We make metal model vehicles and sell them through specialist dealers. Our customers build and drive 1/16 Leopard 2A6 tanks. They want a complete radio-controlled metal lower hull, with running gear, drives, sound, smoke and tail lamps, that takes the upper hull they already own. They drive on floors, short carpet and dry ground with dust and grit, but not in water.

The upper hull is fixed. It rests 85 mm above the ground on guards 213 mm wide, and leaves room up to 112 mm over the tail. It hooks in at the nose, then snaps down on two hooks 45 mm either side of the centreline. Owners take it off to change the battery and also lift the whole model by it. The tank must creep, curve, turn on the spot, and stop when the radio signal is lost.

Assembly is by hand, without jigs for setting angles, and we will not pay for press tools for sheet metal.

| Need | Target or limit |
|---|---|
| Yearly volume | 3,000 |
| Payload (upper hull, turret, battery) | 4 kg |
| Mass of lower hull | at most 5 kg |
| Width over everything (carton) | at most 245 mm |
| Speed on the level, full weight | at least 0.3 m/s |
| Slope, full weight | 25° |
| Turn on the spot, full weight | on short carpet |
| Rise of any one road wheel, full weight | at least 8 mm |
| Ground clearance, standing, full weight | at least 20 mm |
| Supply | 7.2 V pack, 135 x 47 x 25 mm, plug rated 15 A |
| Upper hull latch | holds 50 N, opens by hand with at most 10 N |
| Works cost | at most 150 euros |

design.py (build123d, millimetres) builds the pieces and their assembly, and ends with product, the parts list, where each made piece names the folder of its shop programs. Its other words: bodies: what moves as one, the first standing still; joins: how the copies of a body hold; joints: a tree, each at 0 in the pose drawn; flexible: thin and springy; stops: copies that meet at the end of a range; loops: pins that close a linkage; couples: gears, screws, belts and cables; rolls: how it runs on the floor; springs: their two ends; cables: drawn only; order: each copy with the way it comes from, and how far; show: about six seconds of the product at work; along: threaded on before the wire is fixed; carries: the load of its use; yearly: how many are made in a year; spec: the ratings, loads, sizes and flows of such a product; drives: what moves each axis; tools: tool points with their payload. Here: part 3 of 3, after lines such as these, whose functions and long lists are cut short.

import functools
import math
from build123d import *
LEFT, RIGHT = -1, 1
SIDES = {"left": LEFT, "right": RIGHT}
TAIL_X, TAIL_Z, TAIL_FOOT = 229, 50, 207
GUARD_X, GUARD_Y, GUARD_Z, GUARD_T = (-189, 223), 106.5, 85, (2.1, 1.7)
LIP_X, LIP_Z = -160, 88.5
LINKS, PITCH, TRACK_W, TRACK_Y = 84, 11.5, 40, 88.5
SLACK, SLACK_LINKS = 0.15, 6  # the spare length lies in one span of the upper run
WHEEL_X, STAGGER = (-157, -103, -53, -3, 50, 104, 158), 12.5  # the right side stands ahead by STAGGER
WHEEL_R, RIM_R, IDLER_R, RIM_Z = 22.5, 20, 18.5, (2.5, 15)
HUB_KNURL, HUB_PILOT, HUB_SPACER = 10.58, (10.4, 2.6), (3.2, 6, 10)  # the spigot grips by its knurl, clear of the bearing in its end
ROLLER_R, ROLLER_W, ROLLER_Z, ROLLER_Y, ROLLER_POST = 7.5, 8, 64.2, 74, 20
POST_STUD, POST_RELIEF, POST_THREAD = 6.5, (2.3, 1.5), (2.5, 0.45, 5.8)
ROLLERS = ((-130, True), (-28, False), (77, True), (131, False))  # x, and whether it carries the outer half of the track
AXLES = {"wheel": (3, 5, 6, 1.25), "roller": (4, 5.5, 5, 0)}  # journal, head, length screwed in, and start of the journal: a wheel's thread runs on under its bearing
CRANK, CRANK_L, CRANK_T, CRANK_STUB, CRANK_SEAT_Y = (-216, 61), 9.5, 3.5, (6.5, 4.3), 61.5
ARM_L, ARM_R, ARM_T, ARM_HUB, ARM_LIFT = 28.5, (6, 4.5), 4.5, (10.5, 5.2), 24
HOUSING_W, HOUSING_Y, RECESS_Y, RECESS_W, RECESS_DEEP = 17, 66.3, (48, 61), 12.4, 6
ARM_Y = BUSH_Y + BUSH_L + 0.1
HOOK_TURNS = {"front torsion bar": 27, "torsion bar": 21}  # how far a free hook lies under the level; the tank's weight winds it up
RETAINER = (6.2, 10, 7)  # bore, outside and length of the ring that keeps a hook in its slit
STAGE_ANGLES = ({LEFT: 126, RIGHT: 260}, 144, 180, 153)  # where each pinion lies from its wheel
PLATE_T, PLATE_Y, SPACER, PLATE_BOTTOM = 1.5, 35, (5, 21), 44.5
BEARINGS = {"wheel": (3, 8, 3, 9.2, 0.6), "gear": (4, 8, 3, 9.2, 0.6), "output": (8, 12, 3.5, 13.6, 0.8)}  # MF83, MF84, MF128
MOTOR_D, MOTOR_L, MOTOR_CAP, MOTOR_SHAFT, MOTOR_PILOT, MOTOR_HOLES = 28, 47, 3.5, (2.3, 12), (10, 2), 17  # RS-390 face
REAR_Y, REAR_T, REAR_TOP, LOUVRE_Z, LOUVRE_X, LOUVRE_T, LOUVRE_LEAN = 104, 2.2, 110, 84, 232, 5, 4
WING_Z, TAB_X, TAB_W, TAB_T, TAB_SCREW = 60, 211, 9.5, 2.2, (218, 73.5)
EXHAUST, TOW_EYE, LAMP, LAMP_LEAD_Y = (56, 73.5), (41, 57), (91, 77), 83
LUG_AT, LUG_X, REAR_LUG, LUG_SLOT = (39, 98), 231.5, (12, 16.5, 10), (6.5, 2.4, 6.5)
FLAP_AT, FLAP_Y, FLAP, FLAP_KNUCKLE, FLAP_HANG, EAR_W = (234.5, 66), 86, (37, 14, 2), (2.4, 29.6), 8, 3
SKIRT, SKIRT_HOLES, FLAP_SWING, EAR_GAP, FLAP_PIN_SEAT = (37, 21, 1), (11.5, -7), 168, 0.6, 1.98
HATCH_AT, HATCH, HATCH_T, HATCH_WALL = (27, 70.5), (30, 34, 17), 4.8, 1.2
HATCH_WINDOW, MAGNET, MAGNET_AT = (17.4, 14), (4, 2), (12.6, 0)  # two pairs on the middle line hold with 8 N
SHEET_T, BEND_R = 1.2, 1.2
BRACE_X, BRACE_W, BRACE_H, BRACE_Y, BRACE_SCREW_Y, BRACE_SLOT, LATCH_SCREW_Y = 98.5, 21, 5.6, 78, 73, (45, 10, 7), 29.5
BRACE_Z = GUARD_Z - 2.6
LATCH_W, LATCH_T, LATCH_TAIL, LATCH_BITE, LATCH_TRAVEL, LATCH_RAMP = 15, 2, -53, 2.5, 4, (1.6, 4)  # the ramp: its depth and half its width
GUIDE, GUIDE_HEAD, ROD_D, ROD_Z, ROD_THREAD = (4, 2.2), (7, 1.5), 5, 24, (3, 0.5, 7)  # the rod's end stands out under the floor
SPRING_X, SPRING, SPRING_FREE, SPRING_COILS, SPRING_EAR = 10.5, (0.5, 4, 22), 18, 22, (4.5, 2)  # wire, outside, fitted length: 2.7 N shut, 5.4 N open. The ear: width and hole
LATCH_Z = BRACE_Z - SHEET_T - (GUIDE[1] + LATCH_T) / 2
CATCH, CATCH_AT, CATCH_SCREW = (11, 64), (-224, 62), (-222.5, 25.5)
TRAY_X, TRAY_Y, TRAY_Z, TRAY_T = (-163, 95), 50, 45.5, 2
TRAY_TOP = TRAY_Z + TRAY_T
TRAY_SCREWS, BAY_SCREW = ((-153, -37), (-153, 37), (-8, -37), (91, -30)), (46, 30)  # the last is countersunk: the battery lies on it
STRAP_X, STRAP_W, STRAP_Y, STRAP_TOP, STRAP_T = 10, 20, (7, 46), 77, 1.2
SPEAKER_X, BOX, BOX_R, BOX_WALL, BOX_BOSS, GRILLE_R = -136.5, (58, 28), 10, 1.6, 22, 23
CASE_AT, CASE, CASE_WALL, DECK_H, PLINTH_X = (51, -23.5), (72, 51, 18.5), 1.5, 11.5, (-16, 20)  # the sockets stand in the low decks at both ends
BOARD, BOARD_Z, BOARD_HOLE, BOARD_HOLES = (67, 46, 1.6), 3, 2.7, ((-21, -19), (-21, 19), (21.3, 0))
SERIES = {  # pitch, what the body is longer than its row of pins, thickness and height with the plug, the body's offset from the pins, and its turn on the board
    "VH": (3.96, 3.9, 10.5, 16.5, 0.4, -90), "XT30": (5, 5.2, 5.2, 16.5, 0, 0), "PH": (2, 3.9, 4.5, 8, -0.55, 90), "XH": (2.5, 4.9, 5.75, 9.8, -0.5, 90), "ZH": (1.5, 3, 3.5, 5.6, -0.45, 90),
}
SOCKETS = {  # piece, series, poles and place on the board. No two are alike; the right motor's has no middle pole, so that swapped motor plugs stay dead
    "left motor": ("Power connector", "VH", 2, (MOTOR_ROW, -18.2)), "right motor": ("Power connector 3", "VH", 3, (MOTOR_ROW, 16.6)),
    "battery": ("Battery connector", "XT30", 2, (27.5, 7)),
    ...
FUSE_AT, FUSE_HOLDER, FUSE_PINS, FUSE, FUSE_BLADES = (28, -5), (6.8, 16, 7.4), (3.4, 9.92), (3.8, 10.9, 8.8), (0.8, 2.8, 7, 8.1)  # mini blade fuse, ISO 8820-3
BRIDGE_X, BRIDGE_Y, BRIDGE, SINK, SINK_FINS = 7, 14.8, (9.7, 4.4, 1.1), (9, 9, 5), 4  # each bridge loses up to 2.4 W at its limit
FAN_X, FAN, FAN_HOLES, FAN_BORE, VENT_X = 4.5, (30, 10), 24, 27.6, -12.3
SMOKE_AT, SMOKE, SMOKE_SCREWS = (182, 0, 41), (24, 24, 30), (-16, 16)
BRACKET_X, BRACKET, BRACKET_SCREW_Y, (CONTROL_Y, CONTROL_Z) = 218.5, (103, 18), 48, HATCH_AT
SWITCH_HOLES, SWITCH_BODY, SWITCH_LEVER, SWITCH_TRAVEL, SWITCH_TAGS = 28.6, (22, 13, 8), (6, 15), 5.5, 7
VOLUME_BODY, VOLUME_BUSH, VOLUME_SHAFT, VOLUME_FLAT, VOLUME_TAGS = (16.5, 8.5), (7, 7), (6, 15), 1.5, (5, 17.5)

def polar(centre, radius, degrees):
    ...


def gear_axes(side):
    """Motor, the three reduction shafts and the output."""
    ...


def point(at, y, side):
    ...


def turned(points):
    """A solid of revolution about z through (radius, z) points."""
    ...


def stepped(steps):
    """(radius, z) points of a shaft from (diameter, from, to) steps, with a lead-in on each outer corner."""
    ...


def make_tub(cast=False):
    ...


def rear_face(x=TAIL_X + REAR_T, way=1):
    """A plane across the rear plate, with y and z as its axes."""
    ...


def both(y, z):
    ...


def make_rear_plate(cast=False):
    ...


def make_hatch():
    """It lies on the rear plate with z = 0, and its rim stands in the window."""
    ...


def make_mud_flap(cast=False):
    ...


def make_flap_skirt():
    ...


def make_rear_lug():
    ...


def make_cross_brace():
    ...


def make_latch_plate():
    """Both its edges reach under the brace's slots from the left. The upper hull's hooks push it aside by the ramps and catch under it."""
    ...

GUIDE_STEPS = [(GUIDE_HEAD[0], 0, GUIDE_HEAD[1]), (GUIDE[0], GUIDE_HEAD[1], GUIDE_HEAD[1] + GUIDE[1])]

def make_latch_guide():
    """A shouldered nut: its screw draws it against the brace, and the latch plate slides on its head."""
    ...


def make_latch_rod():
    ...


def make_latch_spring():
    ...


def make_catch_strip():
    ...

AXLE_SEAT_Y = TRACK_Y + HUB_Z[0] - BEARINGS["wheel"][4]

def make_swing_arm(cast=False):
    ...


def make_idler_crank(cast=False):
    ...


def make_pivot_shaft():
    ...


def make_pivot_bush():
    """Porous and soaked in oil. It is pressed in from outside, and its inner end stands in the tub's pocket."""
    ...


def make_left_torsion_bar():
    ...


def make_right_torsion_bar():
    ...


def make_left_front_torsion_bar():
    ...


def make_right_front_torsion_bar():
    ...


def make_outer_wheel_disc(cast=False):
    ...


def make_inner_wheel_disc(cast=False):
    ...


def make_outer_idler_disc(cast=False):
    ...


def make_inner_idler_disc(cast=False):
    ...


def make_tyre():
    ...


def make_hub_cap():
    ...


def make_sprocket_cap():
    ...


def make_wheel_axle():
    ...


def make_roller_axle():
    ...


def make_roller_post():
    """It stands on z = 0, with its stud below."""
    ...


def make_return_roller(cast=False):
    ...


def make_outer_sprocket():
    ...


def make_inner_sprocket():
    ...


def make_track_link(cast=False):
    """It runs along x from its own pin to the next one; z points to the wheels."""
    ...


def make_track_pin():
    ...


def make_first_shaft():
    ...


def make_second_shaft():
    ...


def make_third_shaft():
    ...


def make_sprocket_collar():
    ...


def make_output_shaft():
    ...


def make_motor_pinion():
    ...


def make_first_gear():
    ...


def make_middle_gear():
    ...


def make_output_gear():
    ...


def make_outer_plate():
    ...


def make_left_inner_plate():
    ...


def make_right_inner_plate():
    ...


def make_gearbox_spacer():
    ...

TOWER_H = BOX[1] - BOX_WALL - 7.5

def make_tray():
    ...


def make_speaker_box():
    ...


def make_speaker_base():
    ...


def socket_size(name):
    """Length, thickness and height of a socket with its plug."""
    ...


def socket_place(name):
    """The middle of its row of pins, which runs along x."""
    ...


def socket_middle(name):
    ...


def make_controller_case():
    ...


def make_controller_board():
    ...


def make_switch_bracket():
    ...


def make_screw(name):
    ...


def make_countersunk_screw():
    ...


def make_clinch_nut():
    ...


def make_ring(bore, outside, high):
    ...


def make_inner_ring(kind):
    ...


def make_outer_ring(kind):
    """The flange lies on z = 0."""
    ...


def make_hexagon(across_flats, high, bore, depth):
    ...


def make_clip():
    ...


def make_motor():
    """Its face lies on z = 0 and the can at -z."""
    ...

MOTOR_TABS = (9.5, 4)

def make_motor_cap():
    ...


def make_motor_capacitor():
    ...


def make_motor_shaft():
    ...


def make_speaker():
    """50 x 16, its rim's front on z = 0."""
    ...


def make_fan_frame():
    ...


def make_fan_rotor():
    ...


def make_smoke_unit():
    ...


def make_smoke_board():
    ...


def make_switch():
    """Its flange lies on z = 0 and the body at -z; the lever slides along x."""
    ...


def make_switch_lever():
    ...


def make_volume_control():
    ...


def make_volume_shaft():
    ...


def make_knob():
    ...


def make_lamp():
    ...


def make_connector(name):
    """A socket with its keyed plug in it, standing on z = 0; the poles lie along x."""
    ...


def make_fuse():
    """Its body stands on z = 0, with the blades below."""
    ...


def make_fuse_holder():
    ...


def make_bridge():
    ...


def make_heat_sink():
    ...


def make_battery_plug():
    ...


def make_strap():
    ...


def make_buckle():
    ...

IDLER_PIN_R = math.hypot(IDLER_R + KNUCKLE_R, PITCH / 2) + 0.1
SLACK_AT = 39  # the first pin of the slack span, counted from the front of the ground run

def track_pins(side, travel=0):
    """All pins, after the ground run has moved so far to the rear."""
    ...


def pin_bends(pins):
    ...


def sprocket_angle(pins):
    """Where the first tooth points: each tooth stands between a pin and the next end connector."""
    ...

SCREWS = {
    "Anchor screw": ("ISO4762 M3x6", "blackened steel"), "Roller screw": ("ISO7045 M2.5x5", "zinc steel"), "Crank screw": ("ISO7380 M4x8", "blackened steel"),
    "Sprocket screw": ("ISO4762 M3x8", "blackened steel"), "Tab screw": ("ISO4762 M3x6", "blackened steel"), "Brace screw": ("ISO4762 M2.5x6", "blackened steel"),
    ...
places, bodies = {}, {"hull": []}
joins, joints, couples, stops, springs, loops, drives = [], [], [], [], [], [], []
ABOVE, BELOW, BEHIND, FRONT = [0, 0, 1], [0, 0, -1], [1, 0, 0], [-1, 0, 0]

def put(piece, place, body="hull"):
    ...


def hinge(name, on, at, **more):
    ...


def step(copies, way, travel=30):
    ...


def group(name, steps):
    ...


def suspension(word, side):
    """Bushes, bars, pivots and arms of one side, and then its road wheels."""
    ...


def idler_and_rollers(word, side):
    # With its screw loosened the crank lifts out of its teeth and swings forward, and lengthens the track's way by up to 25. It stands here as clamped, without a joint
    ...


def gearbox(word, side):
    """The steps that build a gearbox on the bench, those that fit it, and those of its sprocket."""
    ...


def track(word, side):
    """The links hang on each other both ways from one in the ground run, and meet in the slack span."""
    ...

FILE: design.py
def rear_plate():
    plate, controls = put("Rear plate", (0, 0, 0)), {side: Plane((BRACKET_X, side * CONTROL_Y, CONTROL_Z), (0, 1, 0), BEHIND) for side in SIDES.values()}
    panel = [put("Switch bracket", Plane((BRACKET_X, 0, CONTROL_Z), (0, 1, 0), BEHIND))]
    switch, volume = [put("Main switch", controls[RIGHT]), put("Switch lever", controls[RIGHT], "switch")], [put("Volume control", controls[LEFT]), put("Volume shaft", controls[LEFT], "volume")]
    joints.append({"name": "switch", "type": "slide", "on": "hull", "moves": "switch", "at": [BRACKET_X, CONTROL_Y, CONTROL_Z], "axis": [0, 1, 0], "range": [0, SWITCH_TRAVEL], "holds_by": switch})
    hinge("volume", "hull", [BRACKET_X, -CONTROL_Y, CONTROL_Z], axis=BEHIND, range=[-150, 150], holds_by=volume)
    panel += [step(switch, FRONT, 20), step([put("Switch screw", controls[RIGHT].offset(SHEET_T) * Pos(side * SWITCH_HOLES / 2, 0)) for side in SIDES.values()], BEHIND, 10)]
    panel += [step(volume, FRONT, 20), step(put("Volume nut", controls[LEFT].offset(SHEET_T)), BEHIND, 20)]
    steps = [plate, step("@controls", FRONT), step([put("Post screw", Plane((BRACKET_X, y, z), z_dir=FRONT)) for y, z in both(BRACKET_SCREW_Y, CONTROL_Z)], FRONT, 12)]
    lamps = [put("Tail lamp", Plane((TAIL_X - 1, y, z), ABOVE, BEHIND)) for y, z in both(*LAMP)]
    joins.extend([lamp, plate, "glue"] for lamp in lamps)
    steps += [step(lamps, FRONT, 12), step([put("Rear lug", (LUG_X, y, z)) for y, z in both(*LUG_AT)], FRONT, 12), step([put("Small screw", Plane((LUG_X - SHEET_T, y, z), z_dir=FRONT)) for y, z in both(*LUG_AT)], FRONT, 12)]
    flaps = []
    for word, side in SIDES.items():
        name, at = f"{word} flap", Location(point(FLAP_AT, FLAP_Y, side), (0, -FLAP_HANG, 0))
        flap, skirt = put("Mud flap", at, name), put("Flap skirt", at * Location(Plane((-FLAP[2] / 2 - SKIRT[2], 0, 5 - FLAP[1] - SKIRT[1] / 2), (0, 1, 0), BEHIND)), name)
        pins = [put("Flap pin", at * Location(Plane((0, end * (FLAP_KNUCKLE[1] / 2 - 5), 0), z_dir=(0, end, 0))), name) for end in (-1, 1)]
        joins.extend([[skirt, flap, "glue"], *[[pin, flap, "press"] for pin in pins]])
        washers = [put("Flap washer", at * Location(Plane((0, end * FLAP_KNUCKLE[1] / 2, 0), z_dir=(0, end, 0)))) for end in (-1, 1)]
        hinge(name, "hull", point(FLAP_AT, FLAP_Y, side), range=[0, FLAP_SWING], holds_by=[washers[0], flap])
        stops.append({"joint": name, "at": 0, "between": [flap, plate]})
        flaps += [group(name, [flap, step(skirt, FRONT, 10)]), step("@" + name, BEHIND, 15), step(washers, BEHIND, 15), step(pins[0], [0, -1, 0], 10), step(pins[1], [0, 1, 0], 10)]
    tabs = step([put("Tab screw", (TAB_SCREW[0], side * TAB_SCREW[1], GUARD_Z + TAB_T)) for side in SIDES.values()], ABOVE)
    knob = put("Volume knob", controls[LEFT].offset(VOLUME_SHAFT[1]), "volume")
    joins.append([knob, volume[1], "press"])
    tails = step([put("Tail screw", Plane((TAIL_X + REAR_T, y, z), z_dir=BEHIND)) for y, z in both(*TOW_EYE)], BEHIND, 15)  # sunk in the towing eyes
    hatches = []
    for word, side in SIDES.items():
        name, at = f"{word} hatch", rear_face() * Pos(side * HATCH_AT[0], HATCH_AT[1])
        hatch = put("Hatch", at, name)
        fixed, carried = [[put("Hatch magnet", at * Pos(x, y, z), body) for x, y in both(*MAGNET_AT)] for z, body in ((-MAGNET[1], "hull"), (0, name))]
        joins.extend([[magnet, plate, "glue"] for magnet in fixed] + [[magnet, hatch, "glue"] for magnet in carried])
        joints.append({"name": name, "type": "slide", "on": "hull", "moves": name, "at": list(at.position), "axis": BEHIND, "range": [0, 15], "loose": True, "holds_by": [fixed[0], carried[0]]})
        steps.append(step(fixed, BEHIND, 10))
        hatches += [group(name, [hatch, step(carried, FRONT, 10)]), step("@" + name, BEHIND, 15)]
    return [group("controls", panel), group("rear plate", steps), step("@rear plate", BEHIND, 35), tabs, tails, step(knob, BEHIND, 15), *hatches], flaps


BOARD_TOP = TRAY_TOP + BOARD_Z + BOARD[2]
ON_BOARD, BATTERY_PLUG, TURRET_PLUG = Pos(*CASE_AT, BOARD_TOP), (57, 32), (-96, 43)

def tray():
    flat = lambda x, y, z: Plane((x, y, z), z_dir=BELOW)
    base, box = put("Speaker base", (SPEAKER_X, 0, TRAY_TOP)), put("Speaker box", (SPEAKER_X, 0, TRAY_TOP))
    speaker = put("Speaker", (SPEAKER_X, 0, TRAY_TOP + BOX[1] - BOX_WALL - 1))
    corners = [(x, y) for x in (-1, 1) for y in (-1, 1)]
    sound = [box, step(speaker, BELOW), step(base, BELOW), step([put("Speaker screw", flat(SPEAKER_X + x * BOX_BOSS, y * BOX_BOSS, TRAY_TOP + TOWER_H - BOX_WALL)) for x, y in corners], BELOW)]
    sheet, board, case = put("Tray", (0, 0, TRAY_Z)), put("Controller board", (*CASE_AT, TRAY_TOP + BOARD_Z)), put("Controller case", (*CASE_AT, TRAY_TOP))
    sockets = [put(piece, ON_BOARD * socket_place(name)) for name, (piece, *_) in SOCKETS.items()] + [put("Fuse holder", ON_BOARD * Pos(FUSE_AT))]
    fuse = put("Fuse", ON_BOARD * Pos(*FUSE_AT, FUSE_HOLDER[2]))
    bridges, sinks = [[put(piece, ON_BOARD * Pos(BRIDGE_X, side * BRIDGE_Y, z)) for side in SIDES.values()] for piece, z in (("Bridge", 0), ("Heat sink", BRIDGE[2]))]
    joins.extend([[bridge, board, "solder"] for bridge in bridges] + [[sink, bridge, "glue"] for sink, bridge in zip(sinks, bridges)])
    fan_at = (CASE_AT[0] + FAN_X, CASE_AT[1], TRAY_TOP + CASE[2])
    fan = [put("Fan frame", fan_at), put("Fan rotor", fan_at, "fan")]
    hinge("fan", "hull", list(fan_at), axis=ABOVE)
    strap, buckle = put("Strap", (STRAP_X, 0, 0)), put("Strap buckle", (STRAP_X, STRAP_Y[0] - STRAP_T / 2, TRAY_TOP + 9))
    plugs = [put("Battery plug", (*BATTERY_PLUG, TRAY_TOP)), put("Turret plug", Plane((*TURRET_PLUG, TRAY_TOP + SERIES["PH"][2] / 2 - SERIES["PH"][4]), (0, 1, 0), BEHIND))]
    # The strap is looped through the tray's slots and closes on itself with hooks and loops: "tie"
    joins.extend([[speaker, box, "glue"], [base, sheet, "glue"], [strap, sheet, "tie"], [buckle, strap, "sew"], [fuse, sockets[-1], "press"], *[[plug, sheet, "rests"] for plug in plugs], *[[socket, board, "solder"] for socket in sockets]])
    steps = [sheet, step("@board", ABOVE), step(case, ABOVE), step([put("Case screw", flat(CASE_AT[0] + x, CASE_AT[1] + y, TRAY_Z)) for x, y in BOARD_HOLES], BELOW), step(fan, ABOVE)]
    steps += [step([put("Fan screw", (fan_at[0] + x * FAN_HOLES / 2, fan_at[1] + y * FAN_HOLES / 2, fan_at[2] + FAN[1])) for x, y in corners], ABOVE), step("@speaker", ABOVE)]
    steps += [{"put": [strap], "in_place": "threaded"}, step(buckle, [0, -1, 0], 2), step(fuse, ABOVE, 20)]
    screws = step([put("Tray screw", (x, y, TRAY_TOP)) for x, y in TRAY_SCREWS] + [put("Bay screw", (*BAY_SCREW, TRAY_TOP))], ABOVE, 50)
    return [group("speaker", sound), group("board", [board, step(bridges, ABOVE, 10), step(sockets, ABOVE, 10), step(sinks, ABOVE, 10)]), group("tray", steps), step("@tray", ABOVE, 60), screws, step(plugs, ABOVE, 50)]


def cross_brace():
    """The brace with the latch for the upper hull. The rod under the floor is pushed to the left to free it."""
    sheet, nuts = put("Cross brace", (BRACE_X, 0, BRACE_Z)), [put("Clinch nut", Plane((BRACE_X, side * BRACE_SCREW_Y, BRACE_Z - SHEET_T), z_dir=BELOW)) for side in SIDES.values()]
    joins.extend([nut, sheet, "press"] for nut in nuts)
    guides = [put("Latch guide", (BRACE_X, side * LATCH_SCREW_Y, BRACE_Z - SHEET_T - GUIDE_STEPS[-1][2])) for side in SIDES.values()]
    plate, rod, screw = [put(piece, (BRACE_X, 0, z), "latch") for piece, z in (("Latch plate", LATCH_Z), ("Latch rod", ROD_Z), ("Rod screw", LATCH_Z + LATCH_T))]
    fixed, moving = [(BRACE_X + SPRING_X, end * SPRING[2] / 2, LATCH_Z + LATCH_T / 2) for end in (1, -1)]
    spring = put("Latch spring", Plane(fixed, z_dir=(0, -1, 0)))
    joints.append({"name": "latch", "type": "slide", "on": "hull", "moves": "latch", "at": [BRACE_X, 0, LATCH_Z + LATCH_T / 2], "axis": [0, -1, 0], "range": [0, LATCH_TRAVEL]})
    stops.extend({"joint": "latch", "at": at, "between": [plate, guides[0]]} for at in (0, LATCH_TRAVEL))
    springs.append({"copy": spring, "from": ["hull", fixed], "to": ["latch", moving]})
    bench = [sheet, step(nuts, BELOW, 10), step(plate, BELOW, 10), step(guides, BELOW, 10), step([put("Small screw", (BRACE_X, side * LATCH_SCREW_Y, BRACE_Z)) for side in SIDES.values()], ABOVE)]
    steps = [group("brace", bench), {"put": ["@brace"], "path": [[0, 0, -1.8], [0, -190, 0]]}, step([put("Brace screw", (BRACE_X, side * BRACE_SCREW_Y, GUARD_Z)) for side in SIDES.values()], ABOVE)]
    return steps + [step(rod, BELOW, 60), step(screw, ABOVE), step(spring, ABOVE, 20)]


def fittings():
    """Nose strip and smoke unit."""
    steps = [step(put("Catch strip", (CATCH_AT[0], 0, CATCH_AT[1])), ABOVE), step([put("Strip screw", (CATCH_SCREW[0], side * CATCH_SCREW[1], CATCH_AT[1] + SHEET_T)) for side in SIDES.values()], ABOVE)]
    return steps + [step([put("Smoke unit", SMOKE_AT), put("Smoke unit board", SMOKE_AT)], ABOVE, 70), step([put("Gearbox screw", (SMOKE_AT[0] + x, 0, SMOKE_AT[2] + 2)) for x in SMOKE_SCREWS], ABOVE, 70)]


order = [{"put": [put("Tub", (0, 0, 0))]}]
arm_steps, wheel_steps = zip(*[suspension(word, side) for word, side in SIDES.items()])
drive_steps, sprocket_steps = zip(*[gearbox(word, side) for word, side in SIDES.items()])
plate_steps, flap_steps = rear_plate()
order += sum(arm_steps, []) + drive_steps[1] + drive_steps[0] + tray() + cross_brace()
order += sum([idler_and_rollers(word, side) for word, side in SIDES.items()], []) + fittings() + sum(wheel_steps, [])
order += sum([hub[:2] + track(word, side) + hub[2:] for (word, side), hub in zip(SIDES.items(), sprocket_steps)], []) + plate_steps + flap_steps


def track_pose(word, side, travel):
    """Every joint of one side's running gear after that travel. The slack span finds its own shape."""
    start, pins = track_pins(side), track_pins(side, travel)
    bends = [b - a for a, b in zip(pin_bends(start), pin_bends(pins))]
    pose = {f"{word} track": travel, f"{word} sprocket": sprocket_angle(pins) - sprocket_angle(start), f"{word} idler": math.degrees(travel / IDLER_PIN_R)}
    pose |= {f"{word} wheel {k + 1}": math.degrees(travel / WHEEL_R) for k in range(len(WHEEL_X))}
    pose |= {f"{word} roller {k + 1}": math.degrees(travel / ROLLER_R) for k in range(len(ROLLERS))}
    pose |= {f"{word} link {k + 1}": bends[k] for k in range(1, SLACK_AT)}
    pose |= {f"{word} link {k + 1}": bends[(k + 1) % LINKS] for k in range(SLACK_AT + SLACK_LINKS, LINKS)}
    return {name: round(value, 3) for name, value in pose.items()}


def show():
    moves, travel, part = [], {LEFT: 0, RIGHT: 0}, PITCH / 4
    for left, right, pitches in ((1, 1, 12), (1, -1, 5), (-1, -1, 5)):
        for _ in range(4 * pitches):
            travel = {LEFT: travel[LEFT] + left * part, RIGHT: travel[RIGHT] + right * part}
            pose = track_pose("left", LEFT, travel[LEFT]) | track_pose("right", RIGHT, travel[RIGHT])
            moves.append({"move": pose | {"roll": sum(travel.values()) / 2, "fan": 50 * len(moves)}, "seconds": 0.055, "steady": True})
    for lifted in range(1, len(WHEEL_X) + 2):
        moves.append({"move": {f"{word} arm {k}": 20 * (k == lifted) for word in SIDES for k in range(1, len(WHEEL_X) + 1)}, "seconds": 0.2})
    return moves + [{"move": {"latch": travel}, "seconds": 0.25} for travel in (LATCH_TRAVEL, 0)]


# Supply: 7.2 V from a six-cell NiMH pack (not delivered), 7.5 A working and 14.4 A at most. Battery plug (15 A) -> 1.5 mm2 -> XT30 (15 A) -> 15 A blade fuse -> two master transistors side by side.
# The main switch, which is also the stop, carries only their gate resistor's 7 mA; open, it cuts every rail.
# 7.2 V rail: a DRV8245 bridge for each track motor (3 A working; it chops at 6 A by itself, and has dead time and a thermal cut-out) -> VH plug (10 A) -> 0.75 mm2.
#   The bridges sleep until the processor wakes them. Smoke unit (0.7 A) and turret lead (1.1 A) each lie behind a 1.1 A resettable fuse.
# 5 V rail, 0.8 A, from the board's regulator: amplifier -> speaker, fan, tail lamps (a resistor each), turret lead. 3.3 V rail: processor, radio, volume control.
# The motors have neither brakes nor encoders; the processor stops them when the radio signal is lost.
RED, DARK = "red plastic", "black plastic"


def lead(d, finishes, points, start, end, twist=0, tags=0):
    """Wires that lie side by side along a smooth way, or are twisted once in every twist millimetres. tags: the spacing of the terminals that they fan out to."""
    way = Spline(*points, tangents=(start, end), tangent_scalars=(1, 1))
    count, spread = math.ceil(way.length / 6), d / 2 / math.sin(math.pi / len(finishes)) if len(finishes) > 1 else 0
    spots, beside, strands = [(way @ (k / count), way % (k / count)) for k in range(count + 1)], Vector(0.1, 1, 0), [[] for _ in finishes]
    for k, (at, along) in enumerate(spots):
        beside = (beside - along * beside.dot(along)).normalized()
        for n, strand in enumerate(strands):
            turn = 2 * math.pi * (n / len(finishes) + (k * way.length / count / twist if twist else 0))
            strand.append(at + (beside * math.cos(turn) + along.cross(beside) * math.sin(turn)) * spread)
    for n, strand in enumerate(strands if tags else []):
        for k, share in enumerate((1, 0.85, 0.45, 0.1)):
            strand[k] += (spots[k][0] + Vector(0, tags * ((len(strands) - 1) / 2 - n), 0) - strand[k]) * share
    wires = []
    for finish, strand in zip(finishes, strands):
        ways = [Vector(start), *[b - a for a, b in zip(strand, strand[2:])], Vector(end)]
        wires.append({"d": d, "finish": finish, "through": [["hull", [round(v, 2) for v in at], [round(v, 3) for v in along.normalized()]] for at, along in zip(strand, ways)]})
    return wires


def plug_top(name, aside=0):
    """Where a lead leaves its plug on the board."""
    x, y, z = (ON_BOARD * socket_middle(name)).position
    return x, y + aside, z + socket_size(name)[2]


def to_motor_socket(word, pole):
    """Under the brace, and left of the latch rod."""
    x, y, z = plug_top(f"{word} motor", pole)
    return [(x + 20, min(y, pole - 14), z + 2), (x + 7, y - 0.5, z + 5.5), (x, y, z)]


def to_signal_socket(name, aside=0):
    x, y, z = plug_top(name, aside)
    return [(x + 2, y - 7, z + 9), (x, y, z)]


def along_the_case(lane):
    """Under the high motor and the brace, and between the controller and the left wall."""
    return [(150, -25, 62 + lane), (120, -26, 62 + lane), (103, -44, 58 + lane), (84, -55, 55 + lane), (45, -56, 56 + lane), (29, -51, 65 + lane)]


def harness():
    wires = []
    for (word, side), ways in zip(SIDES.items(), ((((135, 25, 92), (120, 26, 80), (113, 10, 71), (110, -24, 69)), ((118, 23, 80), (113, 15, 69), (112, -2, 66), (108, -27, 66))), (((124, -23, 58), (108, -17, 66)), ((141, -25, 53), (120, -25, 56), (107, -14, 63))))):
        for finish, turn, way, pole in zip((RED, DARK), (-90, 90), ways, (2, -2)):
            tab = point(polar(gear_axes(side)[0], MOTOR_TABS[0], STAGE_ANGLES[0][side] + turn), PLATE_Y - MOTOR_L - MOTOR_TABS[1], side)
            wires += lead(1.8, [finish], [tab, *way, *to_motor_socket(word, pole)], (0, -side, 0), BELOW)
        lamp = [(TAIL_X - 4.6, side * LAMP[0], LAMP[1]), (226, side * LAMP_LEAD_Y, 84), (226, side * 75, 97), (224, side * 59, 98), (217, side * 44, 89), (203, side * 24, 80)]
        wires += lead(1.1, [RED, DARK], lamp + [(180, side * 18, 78), (161, -12 + side * 7, 72)] + along_the_case(2 + side) + to_signal_socket("lamps", 2 * side), (0.1, -side, 0), BELOW)
        hose = [(SMOKE_AT[0] + 7, side * 6, SMOKE_AT[2] + SMOKE[2] + 4), (192, side * 17, 88), (197, side * 39, 88), (209, side * 55, 78), (TAIL_X - 5, side * EXHAUST[0], EXHAUST[1])]
        wires += lead(5, ["#d8d4d0 rubber"], hose, ABOVE, BEHIND)  # silicone hose 3 x 5, stretched over a stub at each end; it is drawn to their tips
    wires += lead(2.4, [RED, DARK], [(BATTERY_PLUG[0], BATTERY_PLUG[1] - 9, TRAY_TOP + 4), (60, 14, 55), (66, 7, 66), (72, -2, 77), (77, -11, 77.5), plug_top("battery")], (0, -1, 0), BELOW)
    wires += lead(1.8, [RED, RED], [(BRACKET_X - SWITCH_BODY[2] - 4, CONTROL_Y, CONTROL_Z), (180, 21, 66), (164, 11, 66), (160, -10, 68), *along_the_case(8), *to_signal_socket("switch")], FRONT, BELOW, tags=SWITCH_TAGS)
    wires += lead(1, [RED, DARK, "#2a9d8f plastic"], [(BRACKET_X - 2.2, -CONTROL_Y, CONTROL_Z + 1.5 - VOLUME_TAGS[1]), (185, -24, 57), *along_the_case(-2), *to_signal_socket("volume")], FRONT, BELOW, 40, VOLUME_TAGS[0])
    wires += lead(1.1, [RED, DARK], [(SMOKE_AT[0] - 6, 0, SMOKE_AT[2] + SMOKE[2] + 1.2), (169, -3, 80), (160, -14, 72), *along_the_case(5), *to_signal_socket("smoke")], ABOVE, BELOW)
    speaker = [(SPEAKER_X + 15, -8, TRAY_TOP + 16.9), (SPEAKER_X + 21, -13, TRAY_TOP + 5), (SPEAKER_X + 32, -14.3, TRAY_TOP + 3), (-80, -21, 49.6), (-58, -23.5, 49.5), (-36, -25, 49.6), (-14, -27, 50.5), (2, -30, 55)]
    wires += lead(1.1, [RED, DARK], speaker + [(14, -39, 68), plug_top("speaker")], BELOW, BELOW, 36)
    turret = [(TURRET_PLUG[0] + SERIES["PH"][3], TURRET_PLUG[1], TRAY_TOP + 2.3), (-62, 50, 51), (-28, 46, 55), (8, 36, 66), (34, 34, 66), (43, 22, 68), (33, 4, 72)]
    wires += lead(1.1, [RED, "yellow plastic", "blue plastic", "white plastic", "green plastic", DARK], turret + [plug_top("turret")], BEHIND, BELOW, 50)
    wires += lead(0.8, [RED, DARK], [(CASE_AT[0] + FAN_X - FAN[0] / 2, CASE_AT[1], 69), (34, -20, 70), (29, -14.5, 65), plug_top("fan")], (-1, 0.2, 0.2), BELOW)
    aerial = (CASE_AT[0] + VENT_X, CASE_AT[1] + 4)  # the radio's aerial: its far end is free
    return wires + lead(0.9, ["white plastic"], [(*aerial, BOARD_TOP + 3.2), (*aerial, 67), (30, -13, 77), (12, -4, 78), (-2, 1, 75)], ABOVE, (-1, 0.3, 0))


cables = harness()


if __name__ == "__main__":
    def copies(piece, shape):
        return [place * shape for place in places[piece]]

    def screws(piece):
        return copies(piece, make_screw(SCREWS[piece][0]))

    assembly = Compound(children=[
        *copies("Tub", make_tub()),  # Tub
        *copies("Rear plate", make_rear_plate()),  # Rear plate
        *copies("Hatch", make_hatch()),  # Hatch
        *copies("Mud flap", make_mud_flap()),  # Mud flap
        *copies("Flap skirt", make_flap_skirt()),  # Flap skirt
        *copies("Rear lug", make_rear_lug()),  # Rear lug
        *copies("Cross brace", make_cross_brace()),  # Cross brace
        *copies("Latch plate", make_latch_plate()),  # Latch plate
        *copies("Latch guide", make_latch_guide()),  # Latch guide
        *copies("Latch rod", make_latch_rod()),  # Latch rod
        *copies("Latch spring", make_latch_spring()),  # Latch spring
        *copies("Catch strip", make_catch_strip()),  # Catch strip
        *copies("Switch bracket", make_switch_bracket()),  # Switch bracket
        *copies("Swing arm", make_swing_arm()),  # Swing arm
        *copies("Idler crank", make_idler_crank()),  # Idler crank
        *copies("Pivot shaft", make_pivot_shaft()),  # Pivot shaft
        *copies("Pivot bush", make_pivot_bush()),  # Pivot bush
        *copies("Left torsion bar", make_left_torsion_bar()),  # Left torsion bar
        *copies("Right torsion bar", make_right_torsion_bar()),  # Right torsion bar
        *copies("Left front torsion bar", make_left_front_torsion_bar()),  # Left front torsion bar
        *copies("Right front torsion bar", make_right_front_torsion_bar()),  # Right front torsion bar
        *copies("Outer wheel disc", make_outer_wheel_disc()),  # Outer wheel disc
        *copies("Inner wheel disc", make_inner_wheel_disc()),  # Inner wheel disc
        *copies("Outer idler disc", make_outer_idler_disc()),  # Outer idler disc
        *copies("Inner idler disc", make_inner_idler_disc()),  # Inner idler disc
        *copies("Tyre", make_tyre()),  # Tyre
        *copies("Hub cap", make_hub_cap()),  # Hub cap
        *copies("Wheel axle", make_wheel_axle()),  # Wheel axle
        *copies("Roller axle", make_roller_axle()),  # Roller axle
        *copies("Roller post", make_roller_post()),  # Roller post
        *copies("Return roller", make_return_roller()),  # Return roller
        *copies("Outer sprocket", make_outer_sprocket()),  # Outer sprocket
        *copies("Inner sprocket", make_inner_sprocket()),  # Inner sprocket
        *copies("Sprocket collar", make_sprocket_collar()),  # Sprocket collar
        *copies("Sprocket cap", make_sprocket_cap()),  # Sprocket cap
        *copies("Track link", make_track_link()),  # Track link
        *copies("Track pin", make_track_pin()),  # Track pin
        *copies("Left inner plate", make_left_inner_plate()),  # Left inner plate
        *copies("Right inner plate", make_right_inner_plate()),  # Right inner plate
        *copies("Outer plate", make_outer_plate()),  # Outer plate
        *copies("Gearbox spacer", make_gearbox_spacer()),  # Gearbox spacer
        *copies("Motor pinion", make_motor_pinion()),  # Motor pinion
        *copies("First shaft", make_first_shaft()),  # First shaft
        *copies("Second shaft", make_second_shaft()),  # Second shaft
        *copies("Third shaft", make_third_shaft()),  # Third shaft
        *copies("Output shaft", make_output_shaft()),  # Output shaft
        *copies("First gear", make_first_gear()),  # First gear
        *copies("Middle gear", make_middle_gear()),  # Middle gear
        *copies("Output gear", make_output_gear()),  # Output gear
        *copies("Tray", make_tray()),  # Tray
        *copies("Speaker box", make_speaker_box()),  # Speaker box
        *copies("Speaker base", make_speaker_base()),  # Speaker base
        *copies("Controller case", make_controller_case()),  # Controller case
        *copies("Controller board", make_controller_board()),  # Controller board
        *copies("Motor", make_motor()),  # Motor
        *copies("Motor end cap", make_motor_cap()),  # Motor end cap
        *copies("Motor shaft", make_motor_shaft()),  # Motor shaft
        *copies("Motor capacitor", make_motor_capacitor()),  # Motor capacitor
        *copies("Wheel bearing outer ring", make_outer_ring("wheel")),  # Wheel bearing outer ring
        *copies("Wheel bearing inner ring", make_inner_ring("wheel")),  # Wheel bearing inner ring
        *copies("Gear bearing outer ring", make_outer_ring("gear")),  # Gear bearing outer ring
        *copies("Gear bearing inner ring", make_inner_ring("gear")),  # Gear bearing inner ring
        *copies("Output bearing outer ring", make_outer_ring("output")),  # Output bearing outer ring
        *copies("Output bearing inner ring", make_inner_ring("output")),  # Output bearing inner ring
        *copies("Bearing spacer", make_ring(*HUB_SPACER)),  # Bearing spacer
        *copies("Bar retainer", make_ring(*RETAINER)),  # Bar retainer
        *copies("Speaker", make_speaker()),  # Speaker
        *copies("Fan frame", make_fan_frame()),  # Fan frame
        *copies("Fan rotor", make_fan_rotor()),  # Fan rotor
        *copies("Smoke unit", make_smoke_unit()),  # Smoke unit
        *copies("Smoke unit board", make_smoke_board()),  # Smoke unit board
        *copies("Main switch", make_switch()),  # Main switch
        *copies("Switch lever", make_switch_lever()),  # Switch lever
        *copies("Volume control", make_volume_control()),  # Volume control
        *copies("Volume shaft", make_volume_shaft()),  # Volume shaft
        *copies("Volume knob", make_knob()),  # Volume knob
        *copies("Volume nut", make_hexagon(10, 2.5, VOLUME_BUSH[0], 2.5)),  # Volume nut
        *copies("Tail lamp", make_lamp()),  # Tail lamp
        *copies("Power connector", make_connector("left motor")),  # Power connector
        *copies("Power connector 3", make_connector("right motor")),  # Power connector 3
        *copies("Battery connector", make_connector("battery")),  # Battery connector
        *copies("Signal connector 2", make_connector("speaker")),  # Signal connector 2
        *copies("Signal connector 3", make_connector("volume")),  # Signal connector 3
        *copies("Signal connector 4", make_connector("lamps")),  # Signal connector 4
        *copies("Signal connector 6", make_connector("turret")),  # Signal connector 6
        *copies("Switch connector", make_connector("switch")),  # Switch connector
        *copies("Smoke connector", make_connector("smoke")),  # Smoke connector
        *copies("Fan connector", make_connector("fan")),  # Fan connector
        *copies("Fuse holder", make_fuse_holder()),  # Fuse holder
        *copies("Fuse", make_fuse()),  # Fuse
        *copies("Bridge", make_bridge()),  # Bridge
        *copies("Heat sink", make_heat_sink()),  # Heat sink
        *copies("Turret plug", make_connector("turret")),  # Turret plug
        *copies("Battery plug", make_battery_plug()),  # Battery plug
        *copies("Strap", make_strap()),  # Strap
        *copies("Strap buckle", make_buckle()),  # Strap buckle
        *copies("Flap pin", turned(stepped([(2, 0, 8)]))),  # Flap pin
        *copies("Washer", make_ring(3.2, 7, 0.5)),  # Washer
        *copies("Crank washer", make_ring(4.3, 9, 0.8)),  # Crank washer
        *copies("Flap washer", make_ring(2.2, 5, 0.5)),  # Flap washer
        *copies("Hatch magnet", turned(stepped([(MAGNET[0], 0, MAGNET[1])]))),  # Hatch magnet
        *copies("Clinch nut", make_clinch_nut()),  # Clinch nut
        *copies("Pivot clip", make_clip()),  # Pivot clip
        *copies("Pivot screw", make_countersunk_screw()),  # Pivot screw
        *copies("Bay screw", make_countersunk_screw()),  # Bay screw
        *screws("Anchor screw"),  # Anchor screw
        *screws("Roller screw"),  # Roller screw
        *screws("Crank screw"),  # Crank screw
        *screws("Sprocket screw"),  # Sprocket screw
        *screws("Tab screw"),  # Tab screw
        *screws("Brace screw"),  # Brace screw
        *screws("Gearbox screw"),  # Gearbox screw
        *screws("Tray screw"),  # Tray screw
        *screws("Motor screw"),  # Motor screw
        *screws("Strip screw"),  # Strip screw
        *screws("Post screw"),  # Post screw
        *screws("Small screw"),  # Small screw
        *screws("Tail screw"),  # Tail screw
        *screws("Switch screw"),  # Switch screw
        *screws("Rod screw"),  # Rod screw
        *screws("Speaker screw"),  # Speaker screw
        *screws("Case screw"),  # Case screw
        *screws("Fan screw"),  # Fan screw
    ])


def made(folder, material, finish, **more):
    return {"folder": folder, "material": material, "finish": finish, **more}


def bought(name, material, finish, grams, **more):
    return {"bought": name, "material": material, "finish": finish, "grams": grams, **more}


def thread(d, pitch, start, end, male=False):
    return {"male": male, "d": d, "pitch": pitch, "from": list(start), "to": list(end)}


ALUMINIUM, ZINC, STEEL, SHEET, WIRE = "aluminium A380", "zinc", "steel C45", "steel DC01", "cold-heading steel C10C"
PINION_STEEL, BOLT_STEEL, FREE_STEEL, BLACK = "case-hardening steel 16MnCr5", "bolt steel 23MnB4", "free-cutting steel 11SMnPb30", "blackened steel"
MOTOR = "brushed DC motor 390, 7.2 V, 18000 rpm, 0.075 N m and 20 A at standstill, knurled shaft, with suppression capacitors"
SMOKE_UNIT, FAN_UNIT = "smoke generator with blower, 7.2 V 5 W", "axial fan 30 x 30 x 10, 5 V 0.7 W"
SWITCH, VOLUME = "panel slide switch with detent, on-off, 11 A, holes 28.6 apart", "rotary potentiometer 16 mm, 10k log, D shaft 15, M7"
BEARING_NAMES = {"wheel": ("MF83ZZ", 0.7), "gear": ("MF84ZZ", 0.6), "output": ("MF128ZZ", 1.1)}


def connector(series, poles):
    maker, amps, grams = {"VH": ("JST", 10, 0.6), "XT30": ("Amass", 15, 1.1), "PH": ("JST", 2, 0.15), "XH": ("JST", 3, 0.2), "ZH": ("JST", 1, 0.08)}[series]
    return bought(f"{maker} {series} socket and plug, {poles} poles, {amps} A", "PA6", "yellow plastic" if series == "XT30" else "white plastic", round(grams * poles, 2))


def ball_bearing(kind, share):
    name, grams = BEARING_NAMES[kind]
    return bought(f"flanged ball bearing {name}, " + " x ".join(map(str, BEARINGS[kind][:3])), "bearing steel 100Cr6", "steel", round(share * grams, 2))


product = {
    "name": "Metal lower hull of a 1/16 radio-controlled",
    "yearly": 3000,
    "pieces": {
        "Tub": made("tub", ALUMINIUM, "aluminium"),
        "Rear plate": made("rear_plate", ALUMINIUM, "aluminium"),
        "Hatch": made("hatch", ZINC, ZINC),
        "Mud flap": made("mud_flap", ZINC, ZINC),
        "Flap skirt": made("flap_skirt", "rubber NR", "black rubber"),
        "Rear lug": made("rear_lug", SHEET, "zinc steel"),
        "Cross brace": made("cross_brace", SHEET, "zinc steel"),
        "Latch plate": made("latch_plate", SHEET, "zinc steel"),
        "Latch guide": made("latch_guide", "brass C360", "brass"),
        "Latch rod": made("latch_rod", FREE_STEEL, "zinc steel"),
        "Latch spring": made("latch_spring", "stainless steel 304", "steel"),
        "Catch strip": made("catch_strip", SHEET, "zinc steel"),
        "Switch bracket": made("switch_bracket", SHEET, "zinc steel"),
        "Swing arm": made("swing_arm", ZINC, ZINC, threads=[thread(3, 0.5, (ARM_L, 0, AXLE_SEAT_Y - ARM_Y), (ARM_L, 0, AXLE_SEAT_Y - ARM_Y - 7))]),
        "Idler crank": made("idler_crank", ZINC, ZINC, threads=[thread(3, 0.5, (CRANK_L, 0, AXLE_SEAT_Y - HOUSING_Y), (CRANK_L, 0, AXLE_SEAT_Y - HOUSING_Y - 7))]),
        "Pivot shaft": made("pivot_shaft", WIRE, BLACK),
        "Pivot bush": made("pivot_bush", "sintered steel", "steel"),
        **{f"{word.capitalize()} {kind}": made(f"{word} {kind}".replace(" ", "_"), "spring steel", "steel", flexible=True) for kind in HOOK_TURNS for word in SIDES},
        "Outer wheel disc": made("outer_wheel_disc", ZINC, ZINC),
        "Inner wheel disc": made("inner_wheel_disc", ZINC, ZINC),
        "Outer idler disc": made("outer_idler_disc", ZINC, ZINC),
        "Inner idler disc": made("inner_idler_disc", ZINC, ZINC),
        "Tyre": made("tyre", "rubber NR", "black rubber"),
        "Hub cap": made("hub_cap", ZINC, ZINC),
        "Wheel axle": made("wheel_axle", BOLT_STEEL, BLACK, threads=[thread(3, 0.5, (0, 0, -AXLES["wheel"][2]), (0, 0, AXLES["wheel"][3] - 0.5), True)]),
        "Roller axle": made("roller_axle", BOLT_STEEL, "zinc steel", threads=[thread(3, 0.5, (0, 0, -AXLES["roller"][2]), (0, 0, -0.5), True)]),
        "Roller post": made("roller_post", FREE_STEEL, "zinc steel", threads=[thread(3, 0.5, (0, 0, -POST_STUD), (0, 0, -POST_RELIEF[1]), True)]),
        "Return roller": made("return_roller", ZINC, ZINC),
        "Outer sprocket": made("outer_sprocket", ZINC, ZINC),
        "Inner sprocket": made("inner_sprocket", ZINC, ZINC),
        "Sprocket collar": made("sprocket_collar", FREE_STEEL, BLACK),
        "Sprocket cap": made("sprocket_cap", ZINC, ZINC),
        "Track link": made("track_link", ZINC, "#1d1d1f paint"),
        "Track pin": made("track_pin", "stainless steel 304", "steel"),
        "Left inner plate": made("left_inner_plate", SHEET, BLACK),
        "Right inner plate": made("right_inner_plate", SHEET, BLACK),
        "Outer plate": made("outer_plate", SHEET, BLACK),

        "Gearbox spacer": made("gearbox_spacer", "brass C360", "brass"),
        "Motor pinion": made("motor_pinion", "brass C360", "brass"),
        "First shaft": made("first_shaft", PINION_STEEL, BLACK),
        "Second shaft": made("second_shaft", PINION_STEEL, BLACK),
        "Third shaft": made("third_shaft", PINION_STEEL, BLACK),
        "Output shaft": made("output_shaft", STEEL, BLACK),
        "First gear": made("first_gear", STEEL, BLACK),
        "Middle gear": made("middle_gear", STEEL, BLACK),
        "Output gear": made("output_gear", STEEL, BLACK),
        "Tray": made("tray", "ABS", "#d9a05b plastic"),
        "Speaker box": made("speaker_box", "ABS", "black plastic"),
        "Speaker base": made("speaker_base", "ABS", "black plastic"),
        "Controller case": made("controller_case", "ABS", "black plastic"),
        "Controller board": made("controller_board", "FR4", "green"),
        "Motor": bought(MOTOR, "steel", "#232325 paint", 88, threads=[thread(2.5, 0.45, (x, 0, 0), (x, 0, -3.5)) for x in (-MOTOR_HOLES / 2, MOTOR_HOLES / 2)]),
        "Motor end cap": bought(MOTOR, "PA6-GF30", "#dcd9d0 plastic", 5),
        "Motor shaft": bought(MOTOR, "steel", "steel", 0.6),
        "Motor capacitor": bought(MOTOR, "bakelite", "#e2773f plastic", 0.2),
        **{f"{kind.capitalize()} bearing {ring} ring": ball_bearing(kind, share) for kind in BEARINGS for ring, share in (("outer", 0.7), ("inner", 0.3))},
        "Bearing spacer": bought("aluminium round spacer M3 x 10, plain, outside 6", "aluminium", "aluminium", 0.55),
        "Bar retainer": bought("aluminium round spacer M6 x 7, plain, outside 10, black anodised", "aluminium", "#2b2b2d paint", 0.9),
        "Speaker": bought("loudspeaker 50 x 16, 8 ohm, 2 W", "steel", "#77787a paint", 36),
        "Fan frame": bought(FAN_UNIT, "PBT-GF30", "black plastic", 5.2),
        "Fan rotor": bought(FAN_UNIT, "PBT-GF30", "#26272a plastic", 3.6),
        "Smoke unit": bought(SMOKE_UNIT, "PA6-GF30", "black plastic", 24),
        "Smoke unit board": bought(SMOKE_UNIT, "FR4", "#1f7a45 plastic", 1),
        "Main switch": bought(SWITCH, "steel", "#c8742c plastic", 7, threads=[thread(2.5, 0.45, (x, 0, 0), (x, 0, -3)) for x in (-SWITCH_HOLES / 2, SWITCH_HOLES / 2)]),
        "Switch lever": bought(SWITCH, "PA6", "black plastic", 0.8),
        "Volume control": bought(VOLUME, "steel", "zinc steel", 6.5, threads=[thread(7, 0.75, (0, 0, 1), (0, 0, VOLUME_BUSH[1]), True)]),
        "Volume shaft": bought(VOLUME, "aluminium", "aluminium", 1.2),
        "Volume knob": bought("fluted push-on knob 10.5 x 8.5 for a 6 mm D shaft", "ABS", "black plastic", 0.5),
        "Volume nut": bought("panel nut M7 x 0.75", "steel", "zinc steel", 0.8, threads=[thread(7, 0.75, (0, 0, 0), (0, 0, 2.5))]),
        "Tail lamp": {"bought": "LED 3", "finish": "red plastic"},
        **{piece: connector(series, poles) for piece, series, poles, _ in SOCKETS.values()},
        "Power connector 3": bought("JST VH socket and plug, 3 poles, the middle one left out, 10 A", "PA6", "white plastic", 1.7),
        "Fuse holder": bought("board holder for a mini blade fuse, Keystone 3568, 20 A", "PA6", "black plastic", 1.3),
        "Fuse": bought("mini blade fuse, 15 A, 32 V", "PA6", "#2f6fd0 plastic", 0.5),
        "Bridge": bought("H-bridge motor driver DRV8245HQPWP, HTSSOP-28", "bakelite", "black plastic", 0.1),
        "Heat sink": bought("stick-on heat sink 9 x 9 x 5", "aluminium 6063-T6", "aluminium", 0.6),
        "Turret plug": bought("JST PH plug, 6 poles, 2 A", "PA6", "white plastic", 0.4),
        "Battery plug": bought("Tamiya battery plug, 2 poles, 15 A", "PA6", "#efe9d8 plastic", 3),
        "Strap": bought("hook-and-loop strap 20 x 200 with buckle", "fabric", "#35b5e0 fabric", 2.5, flexible=True),
        "Strap buckle": bought("hook-and-loop strap 20 x 200 with buckle", "acetal (POM)", "black plastic", 0.5),
        "Flap pin": {"bought": "ISO2338 2x8"},
        "Washer": {"bought": "ISO7089 M3"},
        "Crank washer": {"bought": "ISO7089 M4", "finish": BLACK},
        "Flap washer": {"bought": "DIN137 M2"},
        "Hatch magnet": {"bought": "MAGNET 4x2"},
        "Clinch nut": {"bought": "CLINCH M2.5"},
        "Pivot clip": {"bought": "DIN6799 5", "finish": BLACK, "flexible": True},
        "Pivot screw": {"bought": "ISO10642 M3x8", "finish": BLACK},
        "Bay screw": {"bought": "ISO10642 M3x8", "finish": BLACK},
        **{piece: {"bought": name, "finish": finish} for piece, (name, finish) in SCREWS.items()},
    },
    "bodies": bodies,
    "joins": joins,
    "joints": joints,
    "stops": stops,
    "loops": loops,
    "couples": couples,
    "springs": springs,
    "drives": drives,
    "rolls": {"along": FRONT, "wheels": []},  # it runs on its tracks, and no wheel touches the floor
    "tools": [{"on": "Tub-1", "at": [0, 0, LIP_Z], "payload_kg": 4}],  # upper hull, turret and battery
    "carries": [{"on": ["Tub-1"], "newtons": 40}],
    "cables": cables,
    "order": order,
    "show": show(),
    "spec": {"size": [475, 221, 110], "grams": 4000, "volts": 7.2},
}
